Hand-over after the visit to the joint purchasing office for the regional police bomb squads.

They want a tracked bomb disposal robot with two arms, driven by radio, so that a technician can hold a suspect item and work on it without walking up to it. They will take forty a year. Squads do their own repairs, often at night beside the van, so a dead joint has to be swapped there, not mended.

What they asked for:
- 5 kg in each arm at full stretch.
- Fetch an item off the floor 500 mm ahead of the tracks.
- Hold things up to 120 mm wide steady, and also open zips and move wires.
- 6 km/h on the level, 30° ramps, 150 mm kerbs.
- A camera at least 1 m up, to see over a car bonnet, and a sense of depth at the work.
- 7 hours on a job that is mostly watching and waiting. Supply is 28.8 V from the BB-2590 packs they already charge (62 × 112 × 127 mm, 1.4 kg), changed without tools.
- Hosed down afterwards: IP66.
- Through a 750 mm doorway with the arms folded. The base stands on a van tray of 1,050 × 500 mm.
- 130 kg at most, since four people lift it.
- A controlled stop from a button on the robot or when control is lost, without dropping what it holds.
- Their accessories clamp to MIL-STD-1913 rails.

They expect to pay about €260,000, so we must build it for €150,000. We are a precision machining and sheet-metal shop. There is tooling money for one mould and no more, and two fitters do the assembly.

**Design reasoning**

**Reaching the floor without falling over**

1. **The post turns and leans.** With the shoulders on a fixed column 850 mm up, an arm of 1,014 mm touches the floor √(1,014² − 850²) = 553 mm ahead of the shoulder. That is only 333 mm ahead of the tracks, and the brief asks for 500. A post that leans 33° brings the shoulders down to 774 mm and 256 mm forward, and the reach becomes about 690 mm. So a turn joint stands on the deck, with a pitch joint at its side and the shoulders 470 mm up the post.

2. **Tipping sets the working limit.** I estimate that the robot tips at about 310 Nm ahead and 240 Nm over the side. The controller stops moves at 250 and 190 Nm, and at half of that while driving. Two loaded arms stretched ahead from an upright post ask about 200 Nm. Nothing mechanical enforces the limit, so a sure guard against tipping is missed. Strain gauges on the deck adapter must trip the stop channels when it is passed, and cut the arms' power at once rather than after 1 s, through a separate contactor, since the tracks need power to slow down. After a reset, only moves back inside the limit may run. The gauges' places, their amplifier and the trip level on a slope have still to be worked out.

**Two arms with different work**

3. **The arms are unlike.** The right has seven axes and a hand with finger and thumb, for zips and wires. The left has five axes and a large gripper. Held in the pads, its payload asks 5 × 9.81 × 1.01 = 50 Nm at the shoulder, and its own weight about 54 Nm more, against 100 Nm rated. In the crooks of the fingers, 0.93 m out, the payload asks 46. The right arm's two wrist servos (0.58 kg, at least 0.68 m out) would add 3.9 Nm, which the left shoulder doesn't have.

4. **One joint module is used ten times, and its drive once more in the gripper.** Grading modules to each joint's load would save weight at the elbow, but would split 440 light drives a year into small batches. The cost aim decides for one size: 88 mm across, 240:1, with a hollow middle. Turn and pitch use a larger body at 720:1 with the same motor, brake and board.

5. **Joints part at a union nut.** Two unequal keys carry torque and allow one position only. An M50 × 1 nut draws the halves together with about 21 kN, which should keep them shut to about 220 Nm of bending. Two nuts free a module, and the contacts part with it.

6. **The bus runs inside.** Power, CAN and video pass through contacts and slip rings, so joints can turn without outside loops to snag. Only camera, mast and deck leads show. There are no hoses.

7. **Tubes of 63.5 × 3 mm form the upper arms and the post.** At 100 Nm the upper arm sees 100,000 / 8,240 = 12 MPa, and at most about three times that at the edge of a pin hole. The diameter covers the coupling's nut, which is 60.5 mm across.

**What each axis needs and has (rated)**

- Tracks: 130 kg on 30° asks 130 × 9.81 × 0.5 / 2 × 0.1185 = 38 Nm a side, and the skid rails' friction comes on top; 50 available. If the rails carry all the weight, the 12 Nm left allow a friction of only 12 / (552 × 0.1185) = 0.18, and dry rubber on acetal has more.
- Turn: 250 Nm × sin 30° = 125 on a ramp; 300 available.
- Pitch: 250 at the controller's limit; 300 available.
- Shoulder pitch and swing: about 104 on the left; 0.54 × 240 × 0.78 = 101, rated at 100.
- Upper arm roll and elbow: payload 5 × 9.81 × 0.52 = 26, plus the forearm's weight; 100 available.
- Forearm roll: only what hangs off its axis; 100 available.
- Wrist bend: payload 49 N × 0.21 m = 10, plus the hand; 15 specified. Wrist roll has the same servo and a shorter lever.
- Finger and thumb: 8 Nm gives about 80 N at the pads. At friction 0.5 a 5 kg pinch needs 49 N.
- Gripper: 80 Nm at the wheel gives 15 Nm a finger, or 75 N at the pads, for the same 49 N.
- Head: half a kilogram at 0.1 m asks 0.5; 2 available. The mast camera sits close to its tilt axis; 1 available.

**A base that fits the van tray**

8. **The packs reach out into the track loops.** Six packs wholly inside the hull would crowd out the electronics, and changing them would mean undoing 34 deck screws. Instead three slide in from each side, under a cover with two latches. They give 6 × 294 = 1,764 Wh, or 252 W for 7 hours.

9. **The hull is welded from plate and sheet.** A casting would need a tool. The sides are 12 mm 6061, thick enough to carry the M16 axle threads. Axles and M8 slide studs go through and are sealed in; the sides' other screw holes stay blind to keep water out. The belly is 4 mm 5052.

10. **The one mould makes the track.** Linked tracks would need 88 links a robot, with pins. A rubber belt round an endless aramid band has two staggered rows of 44 lugs at 2,039 / 44 = 46 mm, and a 16-tooth star drives it.

11. **The nose is raised for kerbs.** The upper front idler's axle is 203 mm high, so a 150 mm edge meets the belt where it still slopes. Acetal skid rails carry the lower run. They save a row of road wheels and bearings, and cost friction.

12. **The upper body lifts off.** Four M8 screws, turned with a tommy bar, and one plug free it at the deck, which also splits the load for carrying.

**Stopping and seeing**

13. **The robot stops before the power goes.** Either of two stop channels ramps the tracks down at 0.25 g, so 7.1 km/h takes 0.8 s. The contactors open after 1 s. Joint brakes are spring-applied and the digits have self-locking worms, so a held load should stay held.

14. **The cameras stand high and close.** A 32 mm mast carries the zoom camera, with its lens at 1,134 mm. A stereo camera on the head gives depth, and each hand has its own camera.

**Making**

- Joint housings: milled from 6061, or 7075 for the heavy ones. Bearing and reducer seats never narrow toward the can, so they are bored from one side.
- Cans, hubs, connectors and nuts: turned, then milled for keys, flats and holes. Hubs, connectors and nuts are 7075.
- Hull sides and deck: milled plate. The rim is faced and tapped after welding, which would otherwise pull it out of flat.
- Belly, fenders, tray and cradles: laser-cut and bent 5052, with inside radii of 1.5 thicknesses.
- Battery sleeves: printed PA12. Three chutes with 2 mm walls between them need no tool at 80 a year.
- Gripper gears: 16MnCr5, hobbed and case-hardened, with ground bearing seats.
- Fingers and the shoes of the gripper's pads: milled 7075 plate. Forearms and palm: milled 6061.
- Skid rails and stars: milled acetal. Gaskets: laser-cut.
- Bought: motors, reducers built to order, brakes, bearings, slip rings, wrist, digit, head and mast servos, track gearmotors, cameras, radio and computers.

**Assembly**

1. Build and close the joint modules on the bench.
2. Weld and machine the hull; fit tray, boards, lamps, track motors, drives and battery bays.
3. Plug in the deck on its long leads, close it, and add the fenders.
4. Lay idlers and skid rail in each belt, slide all on the axles, close the sprocket and tension the belt.
5. Fit the mast, then turn joint, pitch joint, post, torso and head.
6. Couple each arm from the shoulder outward, and clamp on their cameras.

**Check against the brief**

- 5 kg an arm: missed. With the load in the pads the left shoulder lacks about 4 Nm, so the gripper must lose at least 0.5 kg or the shoulder gain torque. With the load in the crooks it has almost no margin, so it lifts slowly; that is to be tested. The right misses it until its special wrist and digit servos are proven; with catalogue gears I expect about 2 kg. Their maker must prove them first, or wrist and palm must grow. Both arms loaded and stretched over the side from an upright post would ask about 200 Nm against the 190 limit. Both stretched ahead from a post leaning 33° would add about 35 × 9.81 × 0.256 = 88 Nm and pass the 250 limit. For both, the controller first leans the post 15° away from the load. That costs 470 × sin 15° = 122 mm of reach, and leaves 200 − 35 × 9.81 × 0.122 = 158 Nm.
- Floor 500 mm ahead: met for reach, 690 mm; with payload, to be tested.
- 120 mm grip: the opening is met, about 135 mm between flat pads. Fixed pads would splay by about 18° on a 120 mm item, so each sits on a shoe that turns by up to 20° on a pin in the finger. A steady hold is to be tested. Zips and wires: to be tested.
- 6 km/h: geared for 7.1; skid-rail friction to be tested. Unless the arms are empty and folded, the limit is 3 km/h.
- 30° ramp: not shown. The rails' share of the weight has to be worked out, and unless it is small the belts need a slippery facing inside. Torque and stability are then to be tested. Kerb: to be tested.
- Camera height: met, 1,134 mm against 1,000. Depth: the stereo head's lenses stand 36 mm apart; whether that is enough at the work is to be tested.
- 7 hours: to be tested; it holds if the average stays under 252 W.
- 28.8 V, BB-2590 packs, change without tools: met, with chutes of 63 × 113 mm for packs of 62 × 112 and two hand latches a cover.
- IP66: base to be tested. The arms, post and head have seals but no such rating: missed. Their couplings, covers and shafts need rated seals and the same hose test. Room for a seal has still to be worked out in the couplings, where shim, keys and contacts take up most of the face.
- Doorway: 546 mm over the shoulder modules; the folded forearms are to be tested.
- Van tray: met, 919 × 452 mm over the screw heads, on 1,050 × 500.
- 130 kg: met at the design mass of 103 kg. A piece-by-piece estimate is nearer 116, so it must be weighed, and the 35 kg in the sums above with it.
- Controlled stop, by button and on loss of control, and held load: to be tested.
- Joint swap: to be tested. Two union nuts free an arm module, but they go on with 160 Nm, and those of turn and pitch with 400 Nm, which is hard work beside a van; long spanners and a counter-hold have to be designed. Mast and digit servos sit behind small screws, and the wrist's sealed caps come off before its joints can be unplugged. Wrist and digits are therefore swapped with the whole right forearm, at its one union nut, and the mast as one piece, with two clamp screws and five plugs. The head's servos must be unscrewed: missed. The head needs a union nut with contacts, but the torso lid under it is 4 mm thick and the coupling's screws want 9 mm of thread, so lid and neck have to be worked out anew. Rails: met, nine to the standard's section, 21.2 mm across, of which three carry cameras.
- €150,000: not costed; machining hours and suppliers' prices have still to be added up. The repeated module, the toolless hull and the single mould serve it.
- Forty a year with two fitters: not shown; the hours, above all for 440 light and 80 heavy drives, are still to be reckoned.
- Also weak: the reducers' pins are highly stressed and need a life test.

**It can still tip and take in water**

The model that follows has no strain gauges with their contactor, no lighter gripper or stronger left shoulder, no proven wrist and digit servos, no rated seals in the upper body and no union nut under the head. These five hold up its release.

design.py (build123d, millimetres) builds the pieces and their assembly, and ends with product, the parts list, where each made piece names the folder of its shop programs. Part 1 of 5:

FILE: design.py
"""Dual-arm tracked bomb disposal robot: a skid-steered base, a turning and leaning post, a seven-axis right arm with a hand
a five-axis left arm with a heavy gripper, a stereo head and a camera mast. +x is the robot's left, -y is forward."""
import functools
import math
from collections import defaultdict
from contextlib import contextmanager
from types import SimpleNamespace

from build123d import *


X, Y, Z = Vector(1, 0, 0), Vector(0, 1, 0), Vector(0, 0, 1)


def polar(r, angle):
    return r * math.cos(math.radians(angle)), r * math.sin(math.radians(angle))


def ring(d, count, start=0):
    return [polar(d / 2, start + 360 * k / count) for k in range(count)]


def pin_ring(d, count):
    """Contacts or leads round a circle, by pin number. On the six-way and the ten-way bus the halves of each data pair lie side by side, on the latter between two returns."""
    order = {6: (1, 2, 5, 4, 3, 6), 10: (1, 2, 3, 6, 4, 9, 7, 5, 10, 8)}.get(count, range(count))
    return [spot for _, spot in sorted(zip(order, ring(d, count)))]


def shifted(spots, u, v):
    return [(u + a, v + b) for a, b in spots]


def corners(a, b):
    return [(a, b), (-a, b), (-a, -b), (a, -b)]


def mirrored(half):
    return half + [(-u, *rest) for u, *rest in reversed(half)]


LEAN = 33
ARM_POSE = {"right": (7, 75, -3, -60, -15), "left": (5, -67.5, 0, 57.5, 0)}
WRIST_BEND, WRIST_ROLL, FINGER_OPEN, THUMB_OPEN = -40, -135, 10, 50
HEAD_PAN, HEAD_TILT = 0, -8

# ---- Seals are drawn free. Fitted, rubber keeps 80% of its thickness and closed-cell foam 70%
RUBBER_KEEPS, FOAM_T, FOAM_GAP = 0.8, 4, 2.8
THIN_GASKET_T, DECK_GASKET_T, CAN_CORD, MOTOR_CORD, ADAPTER_CORD, CAN_SEAL, ADAPTER_SEAL = 1, 2, 1, 2, 3, 84, 110
THIN_GAP = RUBBER_KEEPS * THIN_GASKET_T

# ---- Coupling between modules: a wide and a narrow key carry the torque and let it in one way only, a union nut draws it shut
THREAD_D, THREAD_PITCH, NUT_AF, NUT_D = 50, 1, 57, 60.5
NECK_D, RIM_D, CONNECTOR_H, STUB_H = 43, 48, 14, 10
KEY_H, KEY_PLAY, KEY_LEAD, POCKET_LEAD = 5, 0.06, 0.8, 0.5
SHIM_ID, SHIM_T, RELIEF = 43, 0.5, 0.2  # the halves bear only at their rim, on a friction shim
CONTACT_D, CONTACT_H, WAY_D = 16, 6, 12  # contact inserts and wire ways
NOSE_D, NOSE_H, TAB_W, CONTACTS = 11, 3, 4.6, pin_ring(7.6, 10)  # the contacts meet after the keys have entered
PRESSED, SLIDING = -0.03, 0.02  # reamed holes for dowels
DOWEL_FLOAT = 0.3  # in a reducer or a wrist servo, the second dowel has so much room each way, along the line to the first

# ---- Joint module: z toward the output, the side port on -x at z = 0
BODY_D, CAN_D = 88, 72
FACE_Z, STEP_Z, LID_Z, END_Z, OUT_Z = 24, -22, -70, -73, 32
PAD_X, CLIP_Z = 46, -4
FILLER_D, FILLER_Y, FILLER_Z = 30, 51.5, 8  # the heavy module's round service cover
PORT = PAD_X + CONNECTOR_H
FLANGE_BORE, FLANGE_Z, FLANGE_GAP = CAN_SEAL + 2 * RUBBER_KEEPS * CAN_CORD, -17, 0.5  # the gap leaves all the screws' force on the bearing's outer ring
CAN_SEAL_Z = -19
LID_SCREWS = ring(54, 4, 45)
ROLLER_TOP, HUB_FOOT, RING_NIP, HUB_SCREW_Z = 17, 15, 0.2, 24  # crossed roller bearing; hub and carrier stay the nip apart, so that their screws clamp its inner ring
SEAL_ID, SEAL_OD, SEAL_Z, SEAL_W = 55, 62, 18, 4
GEAR_D, GEAR_Z, SUN_Z, GEAR_SUNK = 70, -9, (-6.5, -2), 6  # reducer
STATOR_D, STATOR_Z, STATOR_TOP, WINDING_H = 50, -27, -13, 3
BULKHEAD_Z, FRONT_BEARING_Z, BOARD_Z, WINDING_ROOM = -34, -12, -53.4, (30, 47, -31, -28.2)  # both rotor bearings reach in under the windings
BRAKE_SCREWS, DISC_Z = ring(56, 2, 90), (-41.2, -46.5)
SHAFT_END, QUILL_END, QUILL_TOP, QUILL_HEAD, MAGNET_Z = -49, -51.5, 21, 25, -52
CAPSULE_D, CAPSULE_Z = 22, 0  # the slip ring reaches from the hub's face into the hollow reducer
BUS_WAY_X, MOTOR_WAY_X, BOARD_D, BOARD_T = -29.5, 22, 65, 1.6
BUS_PEGS = corners(5, 18.8)

# ---- The two sizes of module and coupling. The heavy one is so much more across, and so much longer toward its output
LIGHT = SimpleNamespace(word="", more=0, longer=0, ratio=240, reducer_grams=500, rings=18, roller=(50, 58, 66), roller_z=9, bearing="CRBS508V", bearing_grams=80,
                        key_r=15, key_l=11, key_w=(8, 6), screw=5, pad_screws=ring(32, 4, 45), pad_tapped=8.8,
                        carrier=(26, 55), hub_screws=[polar(17.5, a) for a in (0, 45, 135, 180, 225, 315)], hub_screw_l=16, hub_tapped=8, dowel=4, hub_dowels=ring(35, 2, 90),
                        gear_screw=3, gear_screw_l=20, gear_tapped=8.8, gear_screws=ring(62, 6, 30), gear_dowels=ring(62, 2, 60),
                        flange_screws=[polar(39, a) for a in (20, 135, 225, 340)], flange_dowels=ring(77.5, 2, 90))
HEAVY = SimpleNamespace(word="heavy ", more=20, longer=20, ratio=720, reducer_grams=1400, rings=24, roller=(60, 75.5, 90), roller_z=4, bearing="RB6013", bearing_grams=300,
                        key_r=22, key_l=16, key_w=(10, 8), screw=6, pad_screws=corners(12.5, 20), pad_tapped=10.1,
                        carrier=(32, 70), hub_screws=[spot for a in (18, 54) for spot in corners(*polar(22, a))], hub_screw_l=20, hub_tapped=12.3, dowel=6, hub_dowels=ring(44, 2, 90),
                        gear_screw=4, gear_screw_l=35, gear_tapped=9.2, gear_screws=[polar(40, a) for a in range(15, 360, 30) if a % 180 != 75], gear_dowels=ring(80, 2, 75),
                        flange_screws=ring(97.5, 12, 15), flange_dowels=ring(97.5, 2, 90))

# ---- Compact servo joints of wrist, head and mast: z toward the output, the pad on -x
SERVO_D, SERVO_BACK, SERVO_HUB_D, SERVO_HUB_H = 41, 4, 26, 9
CASE_AF, CASE_FLATS_H, HUB_AF, DRAW = 35, 8, 21, 0.2  # flats carry the torque; in the neck, cone points, off their dimples by the draw, pull the hub home
SHELL_D, SHELL_BACK, SHELL_PAD = 46, -17, 25
WRIST_FACE, NECK_FACE, MAST_FACE = 44, 31, 20
COLLAR_D, COLLAR_H = 42, 12
SMALL_SCREWS = corners(12, 12)
WRIST_THREAD, WRIST_NUT_AF, WRIST_NUT_D = 38, 43, 45.5  # the wrist has union nuts too
WRIST_NECK, WRIST_RIM, WRIST_LIP, WRIST_CONNECTOR_H, WRIST_STUB_H = 33, 36.4, 5.5, 8, 9
WRIST_NOSE_H = COLLAR_H + 1 - WRIST_CONNECTOR_H
WRIST_SCREWS, WRIST_SCREW_Z, WRIST_DOWELS, WRIST_DOWEL_H = ring(22, 4, 45), 3.7, ring(23, 2, 90), 4  # two dowels centre each coupling and carry its torque
OUTLET_W, OUTLET_SCREWS = 23.8, corners(9.13, 9.13)  # square flange of a socket, to MIL-DTL-38999 shell 9

# ---- Post, torso, head and links
TUBE_D, TUBE_WALL, PLUG_RIM = 63.5, 3, 3
PITCH_Y, PITCH_Z = -240, 380
PITCH_X = PORT + HEAVY.more / 2 + OUT_Z + HEAVY.longer
LINK_LOW, LINK_TOP, LINK_WAY_Z, LINK_END = PORT + HEAVY.more / 2 + STUB_H, 112, 95, 35
BREATHER_Z, LINK_SPIGOT, TUBE_PINS = 98, 60, (16, 26)  # pins on -x, so far from a tube's end, clock and back up each bond
BACK_UP_HOLE = 6.2  # only the first pin clocks; the second has room in the tube
SHOULDER_Z, SHOULDER_X = 410, 137
TORSO_X, TORSO_Y, TORSO_LOW, TORSO_FLOOR, TORSO_LID = 163, 44, -56, -48, 4
TORSO_RIBS, RIB_OUT = (30, 96), 2
TORSO_SCREWS, TORSO_WAY_Z, TORSO_OUTLET = [spot for x in TORSO_RIBS for spot in corners(x, 39)], -21, (0, -28)
HUB_BOARD, HUB_BOARD_X, HUB_BOARD_SCREWS = (-36, 36, -32, 32), -59, corners(31, 27)
ARM_COMPUTER_X, ARM_COMPUTER_SCREWS = 64, [(0, 28), (0, -28)]
POST_L = SHOULDER_Z + TORSO_LOW - PLUG_RIM - LINK_TOP
TILT_RISE, NECK_H, NECK_PORT_Z = 46, 43, 29
UPPER_ARM, FOREARM = 400, 157
ARM_TUBE_L = UPPER_ARM - CONNECTOR_H - STUB_H - 2 * PLUG_RIM
SADDLE_L, SADDLE_PAD = 112, TUBE_D / 2 + 5
FOREARM_L, FOREARM_W = FOREARM - CONNECTOR_H - STUB_H, 56
FOREARM_SCREWS = [(y, FOREARM_L / 2 + z) for y, z in corners(22, 50)]
FOREARM_RAIL_Z, FOREARM_PORT_Z = 100, 104
WRIST_Z, WRIST_OFFSET = 225, WRIST_FACE + COLLAR_H + 1 + SHELL_PAD
CRANK_L = WRIST_Z - SHELL_PAD - WRIST_CONNECTOR_H - WRIST_STUB_H - CONNECTOR_H
CRANK_ROWS = [(0, 0, 58, 29, 23, 18), (46, 0, 58, 29, 23, 18), (60, 7, 57, 28, 22, 17),  # along, aside, width, crown, its radius, the belly's radius
              (128, WRIST_OFFSET - 7, 46, 24, 15, 10), (138, WRIST_OFFSET - 2, 44, 23.4, 14.5, 10), (148, WRIST_OFFSET, 42, 22.8, 14, 10), (CRANK_L, WRIST_OFFSET, 42, 21, 14, 10)]
CRANK_BELLY, CRANK_RAIL_Z = 24, 26
CRANK_WAY = [(0, 22), (0, 48), (WRIST_OFFSET, 136), (WRIST_OFFSET, 151)]
CRANK_SCREWS = [(0, 12), (WRIST_OFFSET, 161)]
FLANK_FOOT, FLANK_HEAD = (Vector(0, y - width / 2, z) for z, y, width, *_ in CRANK_ROWS[2:4])
FLANK_OUT = X.cross(FLANK_HEAD - FLANK_FOOT).normalized()
FLANK_AT, FLANK_OUTLETS = FLANK_FOOT.dot(FLANK_OUT), [(1, FLANK_FOOT.dot(FLANK_OUT.cross(X)) + along) for along in (40, 78)]

# ---- Rails to MIL-STD-1913, and the cameras on them
RAIL_LONG, RAIL_SHORT, RAIL_PITCH, RAIL_SLOT, RAIL_H, RAIL_FLOOR, SLOT_DEPTH = 105, 55, 10.01, 5.23, 9.5, 6, 3
RAIL_HALF = [(7.8, 0), (7.8, 3.2), (10.6, 6), (10.6, 6.8), (7.9, RAIL_H), (4, RAIL_H), (4, RAIL_FLOOR)]
RAIL_SECTION = mirrored(RAIL_HALF)
CLAMP_H, CLAMP_SCREWS = 20, [(-9, 0), (9, 0)]
CLAMP_PLAY = 0.15  # a side, as the clamp slides on; its thumb nut takes this up
CAMERA_BACK, CAMERA_FRONT, CAMERA_W, CAMERA_H, BEZEL_T, GLAND_X = -34, 30, 72, 38, 4, -18
BEZEL_SCREWS = [(y, CAMERA_H / 2 + z) for y, z in corners(31.8, 14.8)]

# ---- Left gripper, in its module's coordinates: the fingers point along +x
GRIP_PAD_X, GRIP_PORT_Z, GRIP_NOSE_Z, GRIP_TOP = 66, -13, 8, 46
GRIP_MODULE, WHEEL_TEETH, PINION_TEETH, BACKLASH = 1.5, 54, 20, 0.12
TEETH_Z, SECTOR, WHEEL_WEB, TOP_BUSH_Z = (24.5, 37.5), (-3.5, 2.5), 30, (38, 44)  # the wheel has teeth over these pitches only, and so passes the second pinion
JOURNAL_D, JOURNALS = 11.95, [(7, FACE_Z + 0.1), (TOP_BUSH_Z[0] - 0.1, TOP_BUSH_Z[1] - 0.3)]
PIVOT_Y = GRIP_MODULE * PINION_TEETH / 2
PIVOT_X = math.sqrt((GRIP_MODULE * (WHEEL_TEETH + PINION_TEETH) / 2) ** 2 - PIVOT_Y ** 2)
GRIP_SIDE, GRIP_OUTLET = 33, (-52.5, -10)
GRIP_SCREWS, GRIP_DOWELS = [(36, 33), (36, -33), (-46, 17), (-46, -17)], [(69.5, 0), (-50, 0)]
JAW_T, JAW_RECESS, KNUCKLE_T, KNUCKLE_PIN, JAW_RAIL = 22, 2, 7, (43, 4), (87, 46)
JAW_SHUT, JAW_OPEN = 7.5, 13
JAW_FACE, PAD_W, PAD_T = [(180, 11), (214, 15)], 14, 2
CROOK, CROOK_PAD_T = [(52, -6), (110, 32), (124, 32), JAW_FACE[0]], 4  # lined, the crooks clamp pipes from 58 across
SHOE_PIN, SHOE_FACE, SHOE_T, PAD_SWING = (196, 19.3), [(-14, -6.5), (14, -6.5)], 3, 20  # the pads turn on pins, and lie flat on things up to 135 wide

# ---- Right hand: z along the hand, finger on +y, thumb on -y
PALM_W, PALM_L, PALM_BACK, PALM_FLOOR, PALM_STEP, PALM_SIDE = 68, 72, -38, -14, -10, 22
DIGIT_Y, DIGIT_Z, DIGIT_T, PALM_PORT_Z, PALM_RAIL = 15, 54, 18, 15, (6, 28, 14)
FINGER_FACE, THUMB_FACE = [(76, 8), (132, -4)], [(86, -4), (104, -4)]
PALM_SCREWS = [(-29, 4.5), (29, 4.5), (-30.5, PALM_L - 3.5), (30.5, PALM_L - 3.5)]
DIGIT_SCREWS = [(0, -19), (-8, 8), (8, 8)]

# ---- Running gear: (y, z) of the axles
LENGTH, WIDTH = 919, 445
TRACK_W, BELT_T, LUG_H, LUGS, HORN_W, HORN_H = 85, 13, 15, 44, 32, 16
TRACK_X = (WIDTH - TRACK_W) / 2
SPROCKET_R, IDLER_R, WHEEL_W, DISC_T, STAR_TEETH = 112, 59, 76, 21, 16
WHEEL_X = TRACK_X - WHEEL_W / 2
TREAD = BELT_T + LUG_H
SPROCKET = (LENGTH / 2 - SPROCKET_R - TREAD, SPROCKET_R + TREAD)
UPPER_IDLER, LOWER_IDLER = (-LENGTH / 2 + IDLER_R + TREAD, 203), (-323, IDLER_R + TREAD)
SPROCKET_BOLTS, STAR_SLEEVE_D, STAR_PLAY = ring(52, 4, 0), 18, 0.2  # the bolts clamp metal only: the star floats between the wheels on four sleeves
PILOT_L, AXLE_D, SKID_PINS = WHEEL_W + 3, 20, [(-247, 104), (56, 82), (204, 82)]
CORD_W, CORD_T, RIB_W, FORK_L, FORK_H = 79, 1.5, 3, 7, 9.5  # in the mould the band is stretched over a rib between each two horns, and forks at the ribs' ends hold its edges
SLIDE_T, SLIDE_STUDS, SLIDE_END = 8, [(-294, UPPER_IDLER[1] + z) for z in (-20, 20)], -272
SLIDE_BACK, SLIDE_AHEAD, TONGUE_W, TONGUE_H, TONGUE_END = 8, 12, 44, 7, -311  # the travel takes up belts from 11 short to 17 long
SLIDE_W, LEDGE_W, LEDGE_T, LEDGE_END = 56, 6, 4, -318  # two gibs hold the slide down by its ledges, beside the axle
GIB_Y, GIB_L, GIB_OUT, GIB_T, GIB_SCREWS = -363, 60, 41, 8.5, [(14 * k - 21, 34) for k in range(4)]
JACK_Y, JACK_T = -256, 13
JACK_SCREWS = [(JACK_Y, UPPER_IDLER[1] + z) for z in (-12, 12)]

# ---- Hull
HULL_X, SIDE_T, BELLY_T, DECK_Z, DECK_T = 132, 12, 4, 268, 10
INSIDE_X, RIM_Z = HULL_X - SIDE_T, DECK_Z - DECK_T - RUBBER_KEEPS * DECK_GASKET_T
NOSE_Y, TAIL_Y, FLOOR_Z = -388, 408, 62
BAR_W, BAR_H, BAR_SCREWS, SEAM, RIM_STOCK = 14, 15, (-57, -19, 19, 57), 2, 1  # rim bars across nose and tail; the belly ends a seam's width below the rim
BAR_Y = (NOSE_Y + BELLY_T + BAR_W / 2, TAIL_Y - BELLY_T - BAR_W / 2)
BELLY = [(NOSE_Y, RIM_Z - SEAM), (NOSE_Y, 135), (-290, 112), (-215, FLOOR_Z), (350, FLOOR_Z), (TAIL_Y, 120), (TAIL_Y, RIM_Z - SEAM)]
SIDE_SCREWS = [(s * (HULL_X - SIDE_T / 2), -386 + 66 * k) for s in (-1, 1) for k in range(13)]
DECK_SCREWS = SIDE_SCREWS + [(x, y) for y in BAR_Y for x in BAR_SCREWS]
BAY_Y, BAY_Z, BATTERY, BATTERY_X = -119, 145, (62, 112, 127), 81  # BB-2590
PACK_SOCKET_UP, PACK_SOCKET_D, PACK_SOCKET_H = 28, 14, 8  # the BB-2590's floating socket lies off its middle, and keys it
BAY_SLOTS, SLEEVE, SLEEVE_L, SLEEVE_BACK, SLEEVE_SCREWS = [-65, 0, 65], (198, 117, 8.5), 95, 4, [(-65, -25), (65, -25)]
PACK_PAD_T, SLEEVE_SUNK = 12, 1
PLUG_D, PLUG_FLAT, PLUG_FLANGE, PLUG_SCREWS = 20, 8, (38, 24, 4), [(-15, 0), (15, 0)]  # a flat clocks each plug in the cradle, and two screws hold its flange
CHUTE_PLAY = 1  # each pack lies on the floor of its chute
PACK_PLUGS = [(x, PACK_SOCKET_UP - CHUTE_PLAY / 2) for x in BAY_SLOTS]
COVER_L, COVER_H, COVER_DEEP, COVER_WALL, COVER_LIP = 220, 130, 88, 5, 1.5
LATCH_Y, KEEPER_Z = COVER_L / 2 + 13, (54, 64)
CRADLE_T, CRADLE_SCREWS = 3, corners(121, 30)
SINK_Y, SINK_Z, SINK_L, SINK_H, SINK_BASE, FIN_H, FIN_PITCH = 110, 168, 184, 128, 6, 16, 10
SINK_SCREWS = corners(86, 56)
SINK_WINDOW, SINK_REBATE, SINK_PAD = (150, 96, 10), (162, 108, 16), 3
DRIVE_SCREWS = [(-60, 0), (60, 0)]
MOTOR_PILOT, MOTOR_SCREWS = 96, ring(112, 6, 0)
FENDER_T, FENDER_OUT = 4, 214
FENDER = [(-428, 299), (-378, 320), (-232, 320), (-196, 298), (187, 298), (228, 312), (366, 312)]
WEB_SCREWS = [(-287 + 110 * k, 241) for k in range(5)]
POD_T, LAMP_Z, LENS_Z, TOW_Z = 22, 182, 236, 124
POD_SCREWS, LAMP_SCREWS = [(x, LAMP_Z + z) for x, z in corners(47, 16)], [(x, LAMP_Z + z) for x, z in corners(36, 24)]
VENT, BONDING_BOLT = (92, 231), (100, 182)
ADAPTER_T, ADAPTER_SCREWS, ADAPTER_DOWELS = 10, corners(86, 100), [(-86, 0), (86, 0)]
ADAPTER_H = PITCH_Z - OUT_Z - HEAVY.longer - CONNECTOR_H - DECK_Z
TRAY_T, TRAY_H, TRAY_Y = 2, 20, (-200, 245)
BRIDGE_H, LACE_PITCH, BRIDGE_Y, BRIDGE_STUDS = 120, 9, {"fore": -30, "aft": 232}, [(-75, 0), (75, 0)]
TRAY_X, TRAY_STUDS = 82, shifted(BRIDGE_STUDS, 0, -170)
FLOOR_STUDS = TRAY_STUDS + [spot for y in BRIDGE_Y.values() for spot in shifted(BRIDGE_STUDS, 0, y)]
POWER_BOARD, POWER_BOARD_Y, POWER_BOARD_SCREWS = (-55, 55, -115, 145), -82, corners(49, 109) + [(-49, 0), (49, 0), (0, 140)]
POWER_PLUGS = {**{f"J{1 + k + 3 * (s > 0)}": (43 * s, -88 + 28 * k) for s in (-1, 1) for k in range(3)}, "J7": (-38, 94), "J8": (38, 94), "J9": (0, 100),
               "J10": (40, -11), "J11": (-38, 20), "J12": (32, 20), "J13": (-42, 127), "J14": (42, 127), "J15": (0, 131)}
HUB_PLUGS = {"J1": (22, 0), "J2": (-14, 0), "J3": (17, 21), "J4": (-7, 22), "J5": (-7, -21), "J6": (17, -22), "J7": (4, 9)}
RESISTOR, RESISTOR_STUDS = (160, 60, 16), corners(89, 20)  # the braking resistor lies on the belly's front slope, which spreads its heat
COMPUTER_Y, COMPUTER_SCREWS = 150, corners(40, 76)
TRAY_NUTS = shifted(POWER_BOARD_SCREWS, 0, POWER_BOARD_Y) + shifted(COMPUTER_SCREWS, 0, COMPUTER_Y)
RADIO, RADIO_SCREWS = (-60, 205), [(0, -58), (0, 58)]
DECK_PORTS = {"mast": (88, 70), "panorama": (30, 120), "radio": (-60, 40), "tether": (-20, 370)}
STOP_BUTTON, POWER_SWITCH = (-75, 345), (27, 360)

# ---- Mast, from its own axis
MAST, MAST_D, MAST_WALL, MAST_PLATE_Z, MAST_PLATE_T = (98, 378), 32, 2, 978, 15
SOCKET_H, SOCKET_FLANGE, SOCKET_FLOOR, SOCKET_SCREWS = 64, 7, 8, ring(54, 4, 45)
LUG_X, LUG_Y, LUG_Z, SLIT_W, SLIT_Z, PINCH_SCREWS = 33, 9, 50, 4.6, 26, [(-27.5, 57), (27.5, 57)]
MAST_L = MAST_PLATE_Z - DECK_Z - 2 * SOCKET_FLOOR
PAN_Y, PAN_D, PAN_H, PAN_SCREWS = -15, 92, 38, [polar(40, a) for a in (5, 175, 270)]
RODS, WHIP, STALK, STALK_L = [(-60, 8), (62, 8)], (75, 42), (-86, 36), 215
YOKE_X, YOKE_Y, YOKE_H, YOKE_GAP, YOKE_SILL, CHEEK_T, ZOOM_Z = 52, 42, 136, 36, 30, 10, 92
YOKE_NOTCHES = (42, 80, 118)
CHEEK_SCREWS = [(y, YOKE_H / 2 + z) for y, z in corners(33, 54)]
ZOOM_LOW, ZOOM_TOP, ZOOM_FRONT, ZOOM_LENS, ZOOM_LAMP = -43, 58, -38, 10, -27
ZOOM_MOUTH, LENS_D, LAMP_SLOT, PANE_T, PANE_LAP = ZOOM_FRONT + THIN_GAP, 32, (40, 10), 2, 2
ZOOM_SCREWS, ZOOM_CREST = [(x, 8 + z) for x, z in corners(30.5, 44)], (50, 40, 7)


# ======== Sketches and features
CUT = Mode.SUBTRACT
PITCHES = {3: 0.5, 4: 0.7, 5: 0.8, 6: 1, 8: 1.25, 10: 1.5, 12: 1.75}
CLEARANCES = {3: 3.4, 4: 4.5, 5: 5.5, 6: 6.6, 8: 9}
BEND = 1.5  # inside radius of a bend, in thicknesses
EDGE_BREAK = 0.3  # chamfer on the open edges of hull, deck, fenders and torso, which are drawn square
COUNTERBORES = {3: 6, 4: 8, 5: 9, 6: 11}
PIECES, FEATURES, building = {}, {}, []


def piece(name):
    """Names a piece's function, and keeps the holes, threads, turned profile and bends that it draws for the machines."""
    def named(function):
        @functools.cache
        @functools.wraps(function)
        def make():
            building.append(FEATURES.setdefault(name, {"holes": [], "threads": []}))
            part = function()
            building.pop()
            part.label = name
            return part
        PIECES[name] = make
        return make
    return named


def circles(d, spots=((0, 0),)):
    with BuildSketch() as sketch:
        with Locations(*spots):
            Circle(d / 2)
    return sketch.sketch


def rect(u0, u1, v0, v1, r=0, spots=((0, 0),)):
    with BuildSketch() as sketch:
        with Locations(*[(u + (u0 + u1) / 2, v + (v0 + v1) / 2) for u, v in spots]):
            RectangleRounded(u1 - u0, v1 - v0, r) if r else Rectangle(u1 - u0, v1 - v0)
    return sketch.sketch


def plate(w, h, r=0, spots=((0, 0),)):
    return rect(-w / 2, w / 2, -h / 2, h / 2, r, spots)


def polygon(flats, sides, turn=0):
    with BuildSketch() as sketch:
        RegularPolygon(flats / 2, sides, major_radius=False, rotation=turn)
    return sketch.sketch


def outline(points, r=0, count=1):
    """A polygon through (u, v) or (u, v, corner radius), count times round the origin."""
    with BuildSketch() as one:
        Polygon(*[p[:2] for p in points], align=None)
        for p in points:
            if radius := p[2] if len(p) > 2 else r:
                fillet(one.vertices().sort_by_distance((*p[:2], 0))[0], radius)
    return Sketch([place * one.face() for place in PolarLocations(0, count).local_locations])


def band(wheels):
    """What a taut band encloses round the circles (u, v, r), listed counter-clockwise."""
    normals = [math.degrees(math.atan2(b[1] - a[1], b[0] - a[0]) - math.acos((a[2] - b[2]) / math.dist(a[:2], b[:2]))) for a, b in zip(wheels, wheels[1:] + wheels[:1])]
    on = lambda wheel, angle: Vector(wheel[:2]) + Vector(polar(wheel[2], angle))
    with BuildSketch() as sketch:
        with BuildLine():
            for k, wheel in enumerate(wheels):
                come, go = normals[k - 1], normals[k]
                ThreePointArc(on(wheel, come), on(wheel, come + (go - come) % 360 / 2), on(wheel, go))
                Line(on(wheel, go), on(wheels[(k + 1) % len(wheels)], go))
        make_face()
    return sketch.sketch


def strip(points, width):
    """A slot of that width along a line with corners."""
    with BuildSketch() as sketch:
        for a, b in zip(points, points[1:]):
            SlotCenterPoint((Vector(a) + Vector(b)) / 2, b, width)
    return sketch.sketch


def level(axis, at):
    """The sketch plane across an axis: (x, y) across Z, (y, z) across X, (x, z) across Y, (x, along) on a slant."""
    if axis.Y and axis.Z:
        return Plane(axis * at, x_dir=X, z_dir=axis)
    return Plane.YZ.offset(at) if axis.X else Plane.XZ.offset(-at) if axis.Y else Plane.XY.offset(at)


def spots_on(axis, at, spots):
    return [level(axis, at).from_local_coords(tuple(spot)) for spot in spots]


def pad(sketch, start, end, axis=Z, mode=Mode.ADD):
    return extrude(level(axis, start) * sketch, abs(end - start), dir=axis * math.copysign(1, end - start), mode=mode)


def pocket(sketch, start, end, axis=Z):
    pad(sketch, start, end, axis, CUT)


def rim(part, axis, at):
    """The outer edges of the flat faces at that level."""
    return [e for f in part.faces().filter_by(Axis((0, 0, 0), axis)) if abs(f.center().dot(axis) - at) < 1e-4 for e in f.outer_wire().edges()]


def turned(profile):
    """Revolves (diameter, z) or (diameter, z, chamfer) about Z."""
    plain, points = [Vector(p[0] / 2, p[1]) for p in profile], []
    for k, p in enumerate(profile):
        points += [plain[k] + (plain[j % len(plain)] - plain[k]).normalized() * p[2] for j in (k - 1, k + 1)] if len(p) > 2 else [plain[k]]
    building[-1]["profile"] = [(p.X, p.Y) for p in points]
    revolve(Plane.XZ * outline(building[-1]["profile"]), Axis.Z)


def sleeve(inside, outside, z0, z1):
    turned([(inside, z0), (outside, z0), (outside, z1), (inside, z1)])


def bores(mouths, out, d, depth):
    with Locations(*[Plane(mouth, z_dir=out) for mouth in mouths]):
        Cylinder(d / 2, depth, align=(Align.CENTER, Align.CENTER, Align.MAX), mode=CUT)


def drill(out, at, spots, d, depth, **more):
    """Holes in the face at that level which looks along out."""
    mouths = spots_on(out, at, spots)
    bores(mouths, out, d, depth)
    building[-1]["holes"] += [{"at": mouth, "out": out, "d": d, "depth": depth, **more} for mouth in mouths]
    return mouths


def ream(out, at, spots, d, depth):
    drill(out, at, spots, d, depth, ream=True)


def clear(out, at, spots, size, depth, sunk=0, countersunk=False):
    """Clearance holes for screws: plain, counterbored so deep, or countersunk to ISO 10642."""
    if sunk:
        drill(out, at, spots, COUNTERBORES[size], sunk, flat=True)
    mouths = drill(out, at, spots, CLEARANCES[size], depth, sink=2.24 * size * countersunk)
    if countersunk:
        with Locations(*[Plane(mouth, z_dir=out) for mouth in mouths]):
            Cone(size / 2, 1.12 * size, 0.62 * size, align=(Align.CENTER, Align.CENTER, Align.MAX), mode=CUT)


def tap(out, at, spots, size, depth, through=False, pitch=None, deeper=2):
    """Tapped holes; a blind one is drilled so many pitches deeper."""
    pitch = pitch or PITCHES[size]
    mouths = drill(out, at, spots, round(size - pitch, 2), depth + deeper * pitch * (not through), tap=size, pitch=pitch, tap_depth=depth)
    bores(mouths, out, size, depth)
    building[-1]["threads"] += [{"male": False, "d": size, "pitch": pitch, "from": mouth, "to": mouth - out * depth} for mouth in mouths]


def thread(d, pitch, start, end, male=True):
    """A thread about Z, from its free end."""
    building[-1]["threads"].append({"male": male, "d": d, "pitch": pitch, "from": Z * start, "to": Z * end})
    building[-1].setdefault("chased", []).append((d, pitch, start, end, male))


def folded(line, t, start, end, axis):
    """Sheet that lies to the left of the line, and is bent at its corners."""
    inner, outer = BEND * t, (BEND + 1) * t
    points = [Vector(p) for p in line]
    ways = [(b - a).normalized() for a, b in zip(points, points[1:])]
    near, far = [], []
    for p, a, b in zip(points, ways[:1] + ways, ways + ways[-1:]):
        q, turn = p + Z.cross(a + b) * (t / (1 + a.dot(b))), a.cross(b).Z
        near.append((p.X, p.Y, turn and (outer if turn > 0 else inner)))
        far.append((q.X, q.Y, turn and (inner if turn > 0 else outer)))
    building[-1]["folds"] = (line, t, axis)
    pad(outline(near + far[::-1]), start, end, axis)


def tooth_gaps(count):
    """The gaps between involute spur teeth of the gripper's module, 20 degrees; a tooth is centred on x."""
    pitch_r = GRIP_MODULE * count / 2
    base, root, tip = pitch_r * math.cos(math.radians(20)), pitch_r - 1.25 * GRIP_MODULE, pitch_r + 1.2 * GRIP_MODULE
    roll = lambda r: math.degrees(math.sqrt((r / base) ** 2 - 1) - math.acos(base / r))
    half = lambda r: 90 / count + math.degrees(BACKLASH / 2 / pitch_r) - roll(pitch_r) + roll(max(r, base))
    radii = (max(base, root), pitch_r, tip)
    with BuildSketch() as gap:
        with BuildLine():
            for side in (-1, 1):
                flank = [polar(r, side * half(r)) for r in radii]
                ThreePointArc(flank)
                if base > root:
                    Line(polar(root, side * half(root)), flank[0])
            for r in (root, tip):
                Line(polar(r, -half(r)), polar(r, half(r)))
        make_face()
    return Sketch([place * gap.face() for place in PolarLocations(0, count, 180 / count).local_locations])


def drive_flats(play=0):
    """The section by which a finger sits on its shaft."""
    return plate(10 - play, 7 - play, 2.6)


def flatted(d, flats, r, play=0):
    """A round section with two flats across x."""
    with BuildSketch() as sketch:
        Circle((d - play) / 2)
        Rectangle(flats - play, d, mode=Mode.INTERSECT)
        fillet(sketch.vertices(), r)
    return sketch.sketch


def hub_flats(play=0):
    return flatted(SERVO_HUB_D, HUB_AF, 3.2, play)


def case_flats(play=0):
    return flatted(SERVO_D - 1, CASE_AF, 8.3, play)


def dimples(z):
    """Seats for two cone points in a hub."""
    for out in (Y, -Y):
        mouth, = drill(out, out.Y * SERVO_HUB_D / 2, [(0, z)], 2, 3, sink=5)
        with Locations(Plane(mouth, z_dir=out)):
            Cone(0.5, 2.5, 2, align=(Align.CENTER, Align.CENTER, Align.MAX), mode=CUT)


def keys(out, size, wide, centre=(0, 0), play=0):
    """The two keys of a coupling, on the y axis of their face; wide is the side of the wider one."""
    u, v = centre
    with BuildSketch() as sketch:
        for aside, width in zip((wide * size.key_r, -wide * size.key_r), size.key_w):
            sides = (size.key_l - play, width - play)
            add(plate(*(sides if out.X else sides[::-1]), 2.1, [(u + aside, v) if out.X else (u, v + aside)]))
    return sketch.sketch


def tab(play=0):
    """The tab on +x that clocks a contact insert or a slip ring."""
    return strip([(CONTACT_D / 2 - 0.6, 0), (CONTACT_D / 2 + 0.4, 0)], TAB_W - play)


def coupling_seat(out, at, way_depth, wide, centre=(0, 0), tapped=None, size=LIGHT):
    """Key pockets, four tapped holes and the wire way under a connector or stub."""
    sign = sum(out)
    pocket(keys(out, size, wide, centre), at, at - sign * (KEY_H + 0.3), out * sign)
    tap(out, at, shifted([spot[::-1] if out.X else spot for spot in size.pad_screws], *centre), size.screw, tapped or size.pad_tapped)
    drill(out, at, [centre], WAY_D, way_depth, flat=True)


def wrist_seat(out, at, centre=(0, 0), wall=None, fit=SLIDING, sunk=WRIST_DOWEL_H + 1, across=False):
    """Four M4 and two dowel holes under a wrist connector or stub; the M4 go through a thin wall."""
    tap(out, at, shifted(WRIST_SCREWS, *centre), 4, wall or 7.4, through=bool(wall))
    ream(out, at, shifted([spot[::-1] if across else spot for spot in WRIST_DOWELS], *centre), 4 + fit, sunk)


def outlet(out, at, centre, depth, wall=None, **bottom):
    """The bore and four M3 for a flange socket; they go through a thin wall."""
    drill(out, at, [centre], WAY_D, depth, **bottom)
    tap(out, at, shifted(OUTLET_SCREWS, *centre), 3, wall or 5.8, through=bool(wall))


def port(out, at, spots, depth):
    """M14 x 1 for a circular panel socket or a plug."""
    tap(out, at, spots, 14, depth, through=True, pitch=1)


# ======== Couplings and joint modules
def both_sizes(name, shape):
    """Names the light and the heavy piece of one shape."""
    return [piece((size.word + name).capitalize())(functools.partial(shape, size)) for size in (LIGHT, HEAVY)]


def connector_body(size):
    neck, flange, spigot = NECK_D + size.more, RIM_D + size.more, SHIM_ID - 0.1 + size.more
    face, land, seat = CONNECTOR_H - RELIEF, CONNECTOR_H - SHIM_T, CONNECTOR_H - CONTACT_H
    with BuildPart() as p:
        turned([(WAY_D, 0), (neck, 0), (neck, CONNECTOR_H - 3), (flange, CONNECTOR_H - 3), (flange, land, 0.2), (spigot, land), (spigot, face), (CONTACT_D, face, 0.3), (CONTACT_D, seat), (WAY_D, seat)])
        pad(keys(Z, size, -1, play=KEY_PLAY), 0, -KEY_H)
        chamfer(rim(p.part, Z, -KEY_H), KEY_LEAD)
        pocket(keys(Z, size, -1), face, CONNECTOR_H - KEY_H - 0.3)
        chamfer([edge for mouth in p.faces().sort_by(Axis.Z)[-1].inner_wires() if len(mouth.edges()) > 1 for edge in mouth.edges()], POCKET_LEAD)
        pocket(tab(), face, seat)
        clear(Z, face, size.pad_screws, size.screw, face, sunk=size.screw + 0.5 - RELIEF)
    return p.part


def union_nut(size):
    """Thread and lip take MoS2 paste. The light one goes on with 160 Nm, which draws 21 kN: the shim stays shut to 220 Nm of bending, and slips at 230 Nm.
    The heavy one goes on with 400 Nm: 38 kN, 590 and 610 Nm. The spanner is backed on the connector's housing."""
    lip, end, bore, outside, inside = CONNECTOR_H - 3, CONNECTOR_H + 5.5, NECK_D + 0.4 + size.more, NUT_D + size.more, THREAD_D + size.more
    with BuildPart() as p:
        turned([(bore, lip - 3.5), (outside, lip - 3.5, 0.8), (outside, end, 0.8), (inside, end), (inside, lip + 2.5), (inside + 0.6, lip + 2.5), (inside + 0.6, lip), (bore, lip)])
        pad(polygon(NUT_AF + size.more, 8, 22.5), 0, end, mode=Mode.INTERSECT)
        thread(inside, THREAD_PITCH, end, lip + 2.5, male=False)
    return p.part


def stub_body(size):
    """The fixed half of a coupling: a hub's nose, screwed to a link."""
    foot, nose, seat = RIM_D + size.more, THREAD_D + size.more, STUB_H - CONTACT_H
    with BuildPart() as p:
        turned([(WAY_D, 0), (foot, 0), (foot, 3), (nose, 3), (nose, STUB_H, 0.7), (CONTACT_D, STUB_H, 0.3), (CONTACT_D, seat), (WAY_D, seat)])
        pad(keys(Z, size, 1, play=KEY_PLAY), -KEY_H, STUB_H + KEY_H)
        chamfer(rim(p.part, Z, -KEY_H) + rim(p.part, Z, STUB_H + KEY_H), KEY_LEAD)
        pocket(tab(), STUB_H, seat)
        clear(Z, STUB_H, size.pad_screws, size.screw, STUB_H, sunk=size.screw + 0.5)
        thread(nose, THREAD_PITCH, STUB_H, 3)
    return p.part


def module_seats(p, size):
    """Seats for seal, bearing, reducer and can, and the groove for the bus."""
    more, longer, shoulder = size.more, size.longer, FLANGE_Z + FLANGE_GAP
    pocket(circles(FLANGE_BORE + more), STEP_Z, shoulder)
    chamfer([edge for edge in p.edges().filter_by(GeomType.CIRCLE) if abs(2 * edge.radius - FLANGE_BORE - more) < 0.01 and abs(edge.center().Z - STEP_Z) < 0.01], 0.4)  # leads the can's seal in
    pocket(circles(60.5 + more), FACE_Z + longer, STEP_Z)
    pocket(circles(SEAL_OD + more), FACE_Z + longer, SEAL_Z + longer)
    pocket(circles(size.roller[2]), STEP_Z, ROLLER_TOP + longer)
    pocket(circles(GEAR_D + more), STEP_Z, size.roller_z + longer - 2.5)
    pocket(circles(14, [(-34 - more / 2, 0)]), shoulder, 6.5)
    tap(-Z, shoulder, size.flange_screws, size.gear_screw, 7.6)
    ream(-Z, shoulder, size.flange_dowels, 4 + SLIDING, 6.2)


def housing(size):
    more, face = size.more, FACE_Z + size.longer
    corner, half = 3 - PAD_X - more / 2, 21 + more / 2
    with BuildPart() as p:
        pad(band([(0, 0, (BODY_D + more) / 2), (corner, half, 3), (corner, -half, 3)]), STEP_Z, face)
        fillet(rim(p.part, Z, face), 1.5)
        pocket(circles(80 + more), face, face - 1)
        pocket(circles(70 + more), face, face - 2)
        module_seats(p, size)
        coupling_seat(-X, -PAD_X - more / 2, 9, -1, size=size)
        for out in (-Y,) if size is HEAVY else (Y, -Y):
            tap(out, out.Y * (BODY_D + more) / 2, [(0, CLIP_Z)], 3, 5)  # for cable clips
        if size is HEAVY:
            pocket(circles(FILLER_D + 1, [(0, FILLER_Z)]), (BODY_D + more) / 2, FILLER_Y, Y)
            port(Y, FILLER_Y, [(0, FILLER_Z)], 7.5)
    return p.part


def motor_can(size):
    spigot, flange, groove, seat = GEAR_D - 0.12 + size.more, FLANGE_BORE - 0.12 + size.more, CAN_SEAL + size.more, 24.03  # bearing 6802, bonded
    top, seal, step, (boss, room, floor, lip) = FLANGE_Z, CAN_SEAL_Z, STEP_Z, WINDING_ROOM
    with BuildPart() as p:
        turned([(STATOR_D, GEAR_Z, 0.5), (spigot, GEAR_Z, 0.5), (spigot, top), (flange, top, 0.3), (flange, seal + 0.75), (groove, seal + 0.75), (groove, seal - 0.75), (flange, seal - 0.75), (flange, step, 0.3),
                (CAN_D, step), (CAN_D, LID_Z, 0.3), (66.4, LID_Z, 0.6), (66.4, BOARD_Z), (44, BOARD_Z), (44, BULKHEAD_Z), (seat, BULKHEAD_Z, 0.3), (seat, -29), (22, -29), (22, lip), (boss, lip), (boss, floor), (room, floor), (room, STATOR_Z), (STATOR_D, STATOR_Z)])
        pocket(strip([(-19, 0), (19, 0)], 28), BOARD_Z, BULKHEAD_Z)  # four bosses stay for the board
        pocket(strip([(0, -19), (0, 19)], 28), BOARD_Z, BULKHEAD_Z)
        pocket(strip([(-36 - size.more / 2, 0), (-30.5, 0)], 9), GEAR_Z, top - 3)
        drill(Z, top - 3, [(BUS_WAY_X, 0)], 6.8, top - 3 - BULKHEAD_Z)
        drill(-Z, BULKHEAD_Z, [(MOTOR_WAY_X, 0)], 7, 4.5, flat=True)
        tap(Z, GEAR_Z, size.gear_screws, size.gear_screw, size.gear_tapped)
        ream(Z, GEAR_Z, size.gear_dowels, size.dowel + PRESSED, 6)
        tap(-Z, BULKHEAD_Z, BRAKE_SCREWS, 4, 6.5)
        tap(-Z, BOARD_Z, LID_SCREWS, 3, 6)
        clear(Z, top, size.flange_screws, size.gear_screw, top - step)
        ream(Z, top, size.flange_dowels, 4 + PRESSED, top - step)
    return p.part


def hub_shank(size):
    """Seat for the encoder tube, pilot in the bearing, and the shoulder that clamps it; a long module's hub reaches the tube by a stem."""
    mouth, shoulder, stem = HUB_FOOT - size.longer, QUILL_TOP - size.longer, size.carrier[0] - 1
    return [(CAPSULE_D, shoulder, 0.3), (QUILL_HEAD, shoulder), (QUILL_HEAD, mouth, 0.3), *[(stem, mouth, 0.5), (stem, HUB_FOOT)] * bool(size.longer),
            (size.roller[0], HUB_FOOT, 0.4), (size.roller[0], ROLLER_TOP), (SEAL_ID + size.more, ROLLER_TOP, 0.4)]


def hub_holes(size, face):
    """Screws and two dowels tie a hub to the reducer's carrier."""
    clear(Z, face, size.hub_screws, size.screw, face - HUB_FOOT, sunk=face - HUB_SCREW_Z)
    ream(-Z, HUB_FOOT, size.hub_dowels, size.dowel + PRESSED, 6)


def output_hub(size):
    neck, nose, roof = RIM_D + size.more, THREAD_D + size.more, OUT_Z - CONTACT_H
    with BuildPart() as p:
        turned([(CONTACT_D, OUT_Z, 0.3), (CONTACT_D, roof, 0.3), (CAPSULE_D, roof), *hub_shank(size), (SEAL_ID + size.more, 23, 0.3), (neck, 23), (neck, 25.5), (nose, 25.5), (nose, OUT_Z, 0.7)])
        pad(keys(Z, size, 1, play=KEY_PLAY), OUT_Z, OUT_Z + KEY_H)
        chamfer(rim(p.part, Z, OUT_Z + KEY_H), KEY_LEAD)
        pocket(tab(), OUT_Z, roof)
        hub_holes(size, OUT_Z)
        thread(nose, THREAD_PITCH, OUT_Z, 25.5)
    return p.part


make_connector, make_heavy_connector = both_sizes("connector", connector_body)
make_union_nut, make_heavy_union_nut = both_sizes("union nut", union_nut)
make_stub, make_heavy_stub = both_sizes("stub", stub_body)
make_joint_housing, make_heavy_joint_housing = both_sizes("joint housing", housing)
make_motor_can, make_heavy_motor_can = both_sizes("motor can", motor_can)
make_output_hub, make_heavy_output_hub = both_sizes("output hub", output_hub)


def shaft_flats(play=0):
    """Two flats on each end of the rotor shaft drive the reducer and the brake."""
    with BuildSketch() as sketch:
        Circle((15 + play) / 2)
        Rectangle(20, 13.4 + play, mode=Mode.INTERSECT)
    return sketch.sketch


@piece("Rotor shaft")
def make_rotor_shaft():
    """It runs in a 6802 on each side of the magnets; the encoder ring is the nut of the brake's hub."""
    journal, collar = 14.97, FRONT_BEARING_Z - 0.5
    with BuildPart() as p:
        turned([(11, SHAFT_END), (journal, SHAFT_END, 0.4), (journal, -29), (17.5, -29), (17.5, STATOR_Z - 0.7), (24, STATOR_Z - 0.7), (24, STATOR_Z), (21.96, STATOR_Z), (21.96, collar, 0.5),
                (17.5, collar), (17.5, FRONT_BEARING_Z), (journal, FRONT_BEARING_Z), (journal, SUN_Z[1], 0.4), (11, SUN_Z[1])])
        for start, end in ((SHAFT_END, DISC_Z[0]), SUN_Z):
            pocket(plate(20, 4, spots=[(0, -8.7), (0, 8.7)]), start, end)
        thread(15, 0.5, SHAFT_END, DISC_Z[1] + 1)
    return p.part


@piece("Encoder tube")
def make_encoder_tube():
    """Brings the output's angle back to the board, and guards the bus inside the rotor. Its cup holds the slip ring, and is pressed into the hub, square against a shoulder, with retaining compound."""
    head, cup, floor = QUILL_HEAD + 0.05, CAPSULE_D + 0.2, CAPSULE_Z - 1.5
    with BuildPart() as p:
        turned([(8, QUILL_END), (10, QUILL_END, 0.3), (10, floor), (head, floor, 0.5), (head, QUILL_TOP, 0.3), (cup, QUILL_TOP, 0.3), (cup, CAPSULE_Z), (8, CAPSULE_Z)])
        thread(10, 0.5, QUILL_END, QUILL_END + 3.5)
    return p.part


@piece("End cap")
def make_end_cap():
    with BuildPart() as p:
        turned([(0, END_Z), (CAN_D, END_Z, 1), (CAN_D, LID_Z, 0.3), (66.2, LID_Z), (66.2, -68.5), (64, -68.5), (64, -66.5), (66.2, -66.5), (66.2, -65.2, 0.3), (61.5, -65.2), (61.5, LID_Z), (0, LID_Z)])
        clear(-Z, END_Z, LID_SCREWS, 3, LID_Z - END_Z, countersunk=True)
        tap(-Z, END_Z, [(0, 0)], 4, LID_Z - END_Z, through=True)  # leak test port
    return p.part


@piece("Joint board")
def make_joint_board():
    with BuildPart() as p:
        pad(circles(BOARD_D), 0, BOARD_T)
        pocket(circles(8), 0, BOARD_T)
        pocket(circles(14, ring(62, 2)), 0, BOARD_T)
        pocket(circles(3.2, LID_SCREWS), 0, BOARD_T)
        pocket(circles(1.7, BUS_PEGS), 0, BOARD_T)
    return p.part


def servo_shell(face, wrist=False):
    with BuildPart() as p:
        pad(circles(SHELL_D), SHELL_BACK, face)
        chamfer(rim(p.part, Z, face), 1)
        pad(band([(0, 0, SHELL_D / 2), (3 - SHELL_PAD, 15, 3), (3 - SHELL_PAD, -15, 3)]), SHELL_BACK, -SHELL_BACK)
        pocket(circles(38), SHELL_BACK, SERVO_BACK)
        pocket(case_flats(), SERVO_BACK, face)
        pocket(circles(SERVO_D), SERVO_BACK + CASE_FLATS_H, face)
        if wrist:
            wrist_seat(-X, -SHELL_PAD, wall=8.8, across=True)
        else:
            tap(-X, -SHELL_PAD, SMALL_SCREWS, 3, 5)
        drill(-X, -SHELL_PAD, [(0, -2)], WAY_D, 7.5)
        for out in (Y, -Y):
            clear(out, out.Y * SHELL_D / 2, [(0, face - 10)], 4, 2.7)
    return p.part


@piece("Wrist housing")
def make_wrist_housing():
    return servo_shell(WRIST_FACE, wrist=True)


@piece("Neck housing")
def make_neck_housing():
    return servo_shell(NECK_FACE)


@piece("Servo cap")
def make_servo_cap():
    """Set into the back of a wrist or neck housing with a sealant that peels off for service."""
    with BuildPart() as p:
        turned([(0, -2), (SHELL_D, -2, 1), (SHELL_D, 0), (37.9, 0), (37.9, 3, 0.4), (35, 3), (35, 0), (0, 0)])
    return p.part

@piece("Collar")
def make_collar():
    with BuildPart() as p:
        turned([(WAY_D, 0), (COLLAR_D, 0, 0.8), (COLLAR_D, COLLAR_H, 0.5), (WAY_D, COLLAR_H)])
        pocket(hub_flats(), COLLAR_H, 4)
        clear(Z, COLLAR_H, SMALL_SCREWS, 3, COLLAR_H, sunk=4)
        for out in (Y, -Y):
            tap(out, out.Y * COLLAR_D / 2, [(0, 8)], 5, 8.3, through=True)
    return p.part


@piece("Wrist connector")
def make_wrist_connector():
    """It bears on the hub at its rim only. Its dowels stand out of both faces."""
    face = WRIST_CONNECTOR_H - RELIEF
    with BuildPart() as p:
        turned([(WAY_D, 0), (WRIST_NECK, 0), (WRIST_NECK, WRIST_LIP), (WRIST_RIM, WRIST_LIP), (WRIST_RIM, WRIST_CONNECTOR_H, 0.3), (31, WRIST_CONNECTOR_H), (30.4, face), (WAY_D, face)])
        clear(Z, face, WRIST_SCREWS, 4, face, sunk=face - WRIST_SCREW_Z)
        ream(Z, face, WRIST_DOWELS, 4 + PRESSED, face)
    return p.part


@piece("Wrist nut")
def make_wrist_nut():
    """It goes on with MoS2 paste and 60 Nm, which draws 10 kN: the coupling stays shut to 80 Nm of bending."""
    end, bore, relief = COLLAR_H + 0.4, WRIST_NECK + 0.4, WRIST_THREAD + 0.6
    with BuildPart() as p:
        turned([(bore, WRIST_LIP - 3.5), (WRIST_NUT_D, WRIST_LIP - 3.5, 0.8), (WRIST_NUT_D, end, 0.8), (WRIST_THREAD, end), (WRIST_THREAD, WRIST_CONNECTOR_H), (relief, WRIST_CONNECTOR_H), (relief, WRIST_LIP), (bore, WRIST_LIP)])
        pad(polygon(WRIST_NUT_AF, 8, 22.5), 0, end, mode=Mode.INTERSECT)
        thread(WRIST_THREAD, THREAD_PITCH, end, WRIST_CONNECTOR_H, male=False)
    return p.part


@piece("Wrist stub")
def make_wrist_stub():
    with BuildPart() as p:
        turned([(WAY_D, 0), (WRIST_THREAD - 2, 0), (WRIST_THREAD - 2, 3), (WRIST_THREAD, 3), (WRIST_THREAD, WRIST_STUB_H, 0.7), (WAY_D, WRIST_STUB_H)])
        clear(Z, WRIST_STUB_H, WRIST_SCREWS, 4, WRIST_STUB_H, sunk=WRIST_STUB_H - WRIST_SCREW_Z)
        ream(Z, WRIST_STUB_H, WRIST_DOWELS, 4 + SLIDING, WRIST_STUB_H)
        thread(WRIST_THREAD, THREAD_PITCH, WRIST_STUB_H, 3)
    return p.part


# ======== Post, torso and head
SPIGOT_D = TUBE_D - 2 * TUBE_WALL - 0.2  # bond line in the tubes


@piece("Deck adapter")
def make_deck_adapter():
    with BuildPart() as p:
        pad(plate(204, 236, 20), 0, ADAPTER_T)
        pad(circles(124), ADAPTER_T, 32)
        chamfer(rim(p.part, Z, 32), 3)
        pad(circles(70), 32, ADAPTER_H)
        pocket(circles(104), 0, 22)
        pocket(plate(140, 42, 11, [(0, -87), (0, 87)]), 0, 6)
        pocket(circles(ADAPTER_SEAL + 9) - circles(ADAPTER_SEAL), 0, RUBBER_KEEPS * ADAPTER_CORD)
        coupling_seat(Z, ADAPTER_H, ADAPTER_H - 22, 1, size=HEAVY)
        clear(Z, ADAPTER_T, ADAPTER_SCREWS, 8, ADAPTER_T)
        ream(Z, ADAPTER_T, ADAPTER_DOWELS[:1], 10.05, ADAPTER_T)  # it lifts off the deck's dowels: one hole and one slot
        pocket(strip(shifted([(-1, 0), (1, 0)], *ADAPTER_DOWELS[1]), 10.1), ADAPTER_T, 0)
    return p.part


@piece("Release screw")
def make_release_screw():
    with BuildPart() as p:
        turned([(0, -20), (8, -20, 0.8), (8, -8), (6.2, -8), (6.2, -5), (8, -5), (8, 0), (22, 0, 0.5), (22, 20, 1.5), (0, 20)])
        drill(X, 11, [(0, 12)], 6, 22)  # for a tommy bar
        thread(8, PITCHES[8], -20, -8)
    return p.part


@piece("Post link")
def make_post_link():
    """Carries the post from the pitch module's port back to the middle of the robot."""
    with BuildPart() as p:
        pad(band([(0, 0, TUBE_D / 2), (PITCH_X, 0, LINK_END)]), LINK_LOW, LINK_TOP)
        pocket(outline([(38, LINK_TOP), (78, 107, 20), (160, 107), (160, LINK_TOP)]), -40, 40, Y)
        pocket(outline([(-40, LINK_LOW), (67, LINK_LOW), (46, 83, 12), (-40, 83)]), -40, 40, Y)
        pad(circles(SPIGOT_D), LINK_TOP, LINK_TOP + LINK_SPIGOT)
        chamfer(rim(p.part, Z, LINK_TOP + LINK_SPIGOT), 1)
        pocket(circles(44), LINK_TOP + LINK_SPIGOT, LINK_WAY_Z - 7)
        coupling_seat(-Z, LINK_LOW, 22, 1, (PITCH_X, 0), size=HEAVY)
        drill(X, PITCH_X + LINK_END, [(0, LINK_WAY_Z)], 20, 3, flat=True)
        drill(X, PITCH_X + LINK_END - 3, [(0, LINK_WAY_Z)], WAY_D, PITCH_X + 12)
        tap(X, PITCH_X + LINK_END - 3, [(0, LINK_WAY_Z)], 14, 8, pitch=1)
        drill(-Y, -1 - TUBE_D / 2, [(0, BREATHER_Z)], 20, 4, flat=True)
        port(-Y, 3 - TUBE_D / 2, [(0, BREATHER_Z)], 8)
        ream(-X, -SPIGOT_D / 2, [(0, LINK_TOP + z) for z in TUBE_PINS], 6 + PRESSED, 7)
    return p.part


def pinned_tube(length):
    first, second = ([(0, pin), (0, length - pin)] for pin in TUBE_PINS)
    with BuildPart() as p:
        sleeve(TUBE_D - 2 * TUBE_WALL, TUBE_D, 0, length)
        ream(-X, -TUBE_D / 2, first, 6 + SLIDING, TUBE_WALL + 0.2)
        drill(-X, -TUBE_D / 2, second, BACK_UP_HOLE, TUBE_WALL + 0.2)
    return p.part


@piece("Post tube")
def make_post_tube():
    return pinned_tube(POST_L)


@piece("Arm tube")
def make_arm_tube():
    return pinned_tube(ARM_TUBE_L)


@piece("Tube plug")
def make_tube_plug():
    with BuildPart() as p:
        turned([(0, 0), (0, -13), (47, -13), (47, -36), (SPIGOT_D, -36, 1), (SPIGOT_D, -PLUG_RIM), (TUBE_D, -PLUG_RIM), (TUBE_D, 0, 1.5)])
        coupling_seat(Z, 0, 13, 1, tapped=9.6)
        ream(X, SPIGOT_D / 2, [(0, -PLUG_RIM - z) for z in TUBE_PINS], 6 + PRESSED, 5.4)
    return p.part


def ribbed(end, r):
    """The outline of the torso or its lid, from the corners of one end: a blended rib stands under each screw."""
    quarter = [(x + along, TORSO_Y + out, blend) for x in TORSO_RIBS for along, out, blend in ((-9, 0, 10.5), (-4, RIB_OUT, 5), (4, RIB_OUT, 5), (9, 0, 10.5))] + end
    return outline(mirrored([(x, -y, *blend) for x, y, *blend in quarter] + quarter[::-1]), r)


@piece("Torso box")
def make_torso_box():
    top = -STUB_H
    with BuildPart() as p:
        pad(ribbed([(116, TORSO_Y), (TORSO_X, 20)], 12), TORSO_LOW, top)
        pocket(plate(196, 68, 6.5), top, TORSO_FLOOR)
        for s in (-1, 1):
            pocket(outline([(s * (TORSO_X - 42), TORSO_LOW), (s * TORSO_X, TORSO_LOW), (s * TORSO_X, TORSO_LOW + 42 * math.tan(math.radians(30)))]), -TORSO_Y, TORSO_Y, Y)
            drill(X * s, s * TORSO_X, [(0, TORSO_WAY_Z)], 8.5, TORSO_X - 96)  # wire way to the shoulder, plugged
            tap(X * s, s * TORSO_X, [(0, TORSO_WAY_Z)], 10, 11)
            coupling_seat(Z, top, 16, s, (s * SHOULDER_X, 0))
        pad(keys(Z, LIGHT, -1, play=KEY_PLAY), TORSO_LOW, TORSO_LOW - KEY_H)
        chamfer(rim(p.part, Z, TORSO_LOW - KEY_H), KEY_LEAD)
        clear(Z, TORSO_FLOOR, LIGHT.pad_screws, 5, TORSO_FLOOR - TORSO_LOW)
        drill(Z, TORSO_FLOOR, [(0, 0)], WAY_D, TORSO_FLOOR - TORSO_LOW)
        tap(Z, top, TORSO_SCREWS, 4, 8)
        tap(-Z, TORSO_LOW, shifted(HUB_BOARD_SCREWS, HUB_BOARD_X, 0) + shifted(ARM_COMPUTER_SCREWS, ARM_COMPUTER_X, 0), 3, TORSO_FLOOR - TORSO_LOW, through=True)
        outlet(-Y, -TORSO_Y, TORSO_OUTLET, 10)
    return p.part


@piece("Torso lid")
def make_torso_lid():
    with BuildPart() as p:
        pad(ribbed([(SHOULDER_X - 26, TORSO_Y)], 3), 0, TORSO_LID)
        clear(Z, TORSO_LID, TORSO_SCREWS, 4, TORSO_LID)
        tap(Z, TORSO_LID, SMALL_SCREWS, 3, TORSO_LID, through=True)
        drill(Z, TORSO_LID, [(0, 0)], WAY_D, TORSO_LID)
    return p.part


def bare_board(sides, screws):
    with BuildPart() as p:
        pad(rect(*sides, 4), 0, BOARD_T)
        pocket(circles(3.2, screws), 0, BOARD_T)
    return p.part


@piece("Hub board")
def make_hub_board():
    return bare_board(HUB_BOARD, HUB_BOARD_SCREWS)


@piece("Neck link")
def make_neck_link():
    """From the pan housing's pad (z = 0) up along y to the tilt servo's hub."""
    seat = NECK_FACE + 1 - SHELL_PAD
    with BuildPart() as p:
        pad(rect(-20, 20, -19, TILT_RISE + 20, 12), 0, 23)
        fillet(rim(p.part, Z, 23), 2)
        pocket(rect(-20, 20, 20, 70), 0, seat)
        pocket(Pos(0, TILT_RISE) * Rot(0, 0, 90) * hub_flats(), seat, seat + 8)
        pocket(strip([(0, 0), (0, TILT_RISE)], 11), 0, 21)
        clear(Z, 23, SMALL_SCREWS, 3, 23, sunk=7)
        for out in (X, -X):
            tap(out, out.X * 20, [(TILT_RISE, seat + 4)], 5, 7.3, through=True)
    return p.part


def rail_screws(length, middle=0):
    return [middle + s * (length - 15) / 2 for s in (-1, 1)]
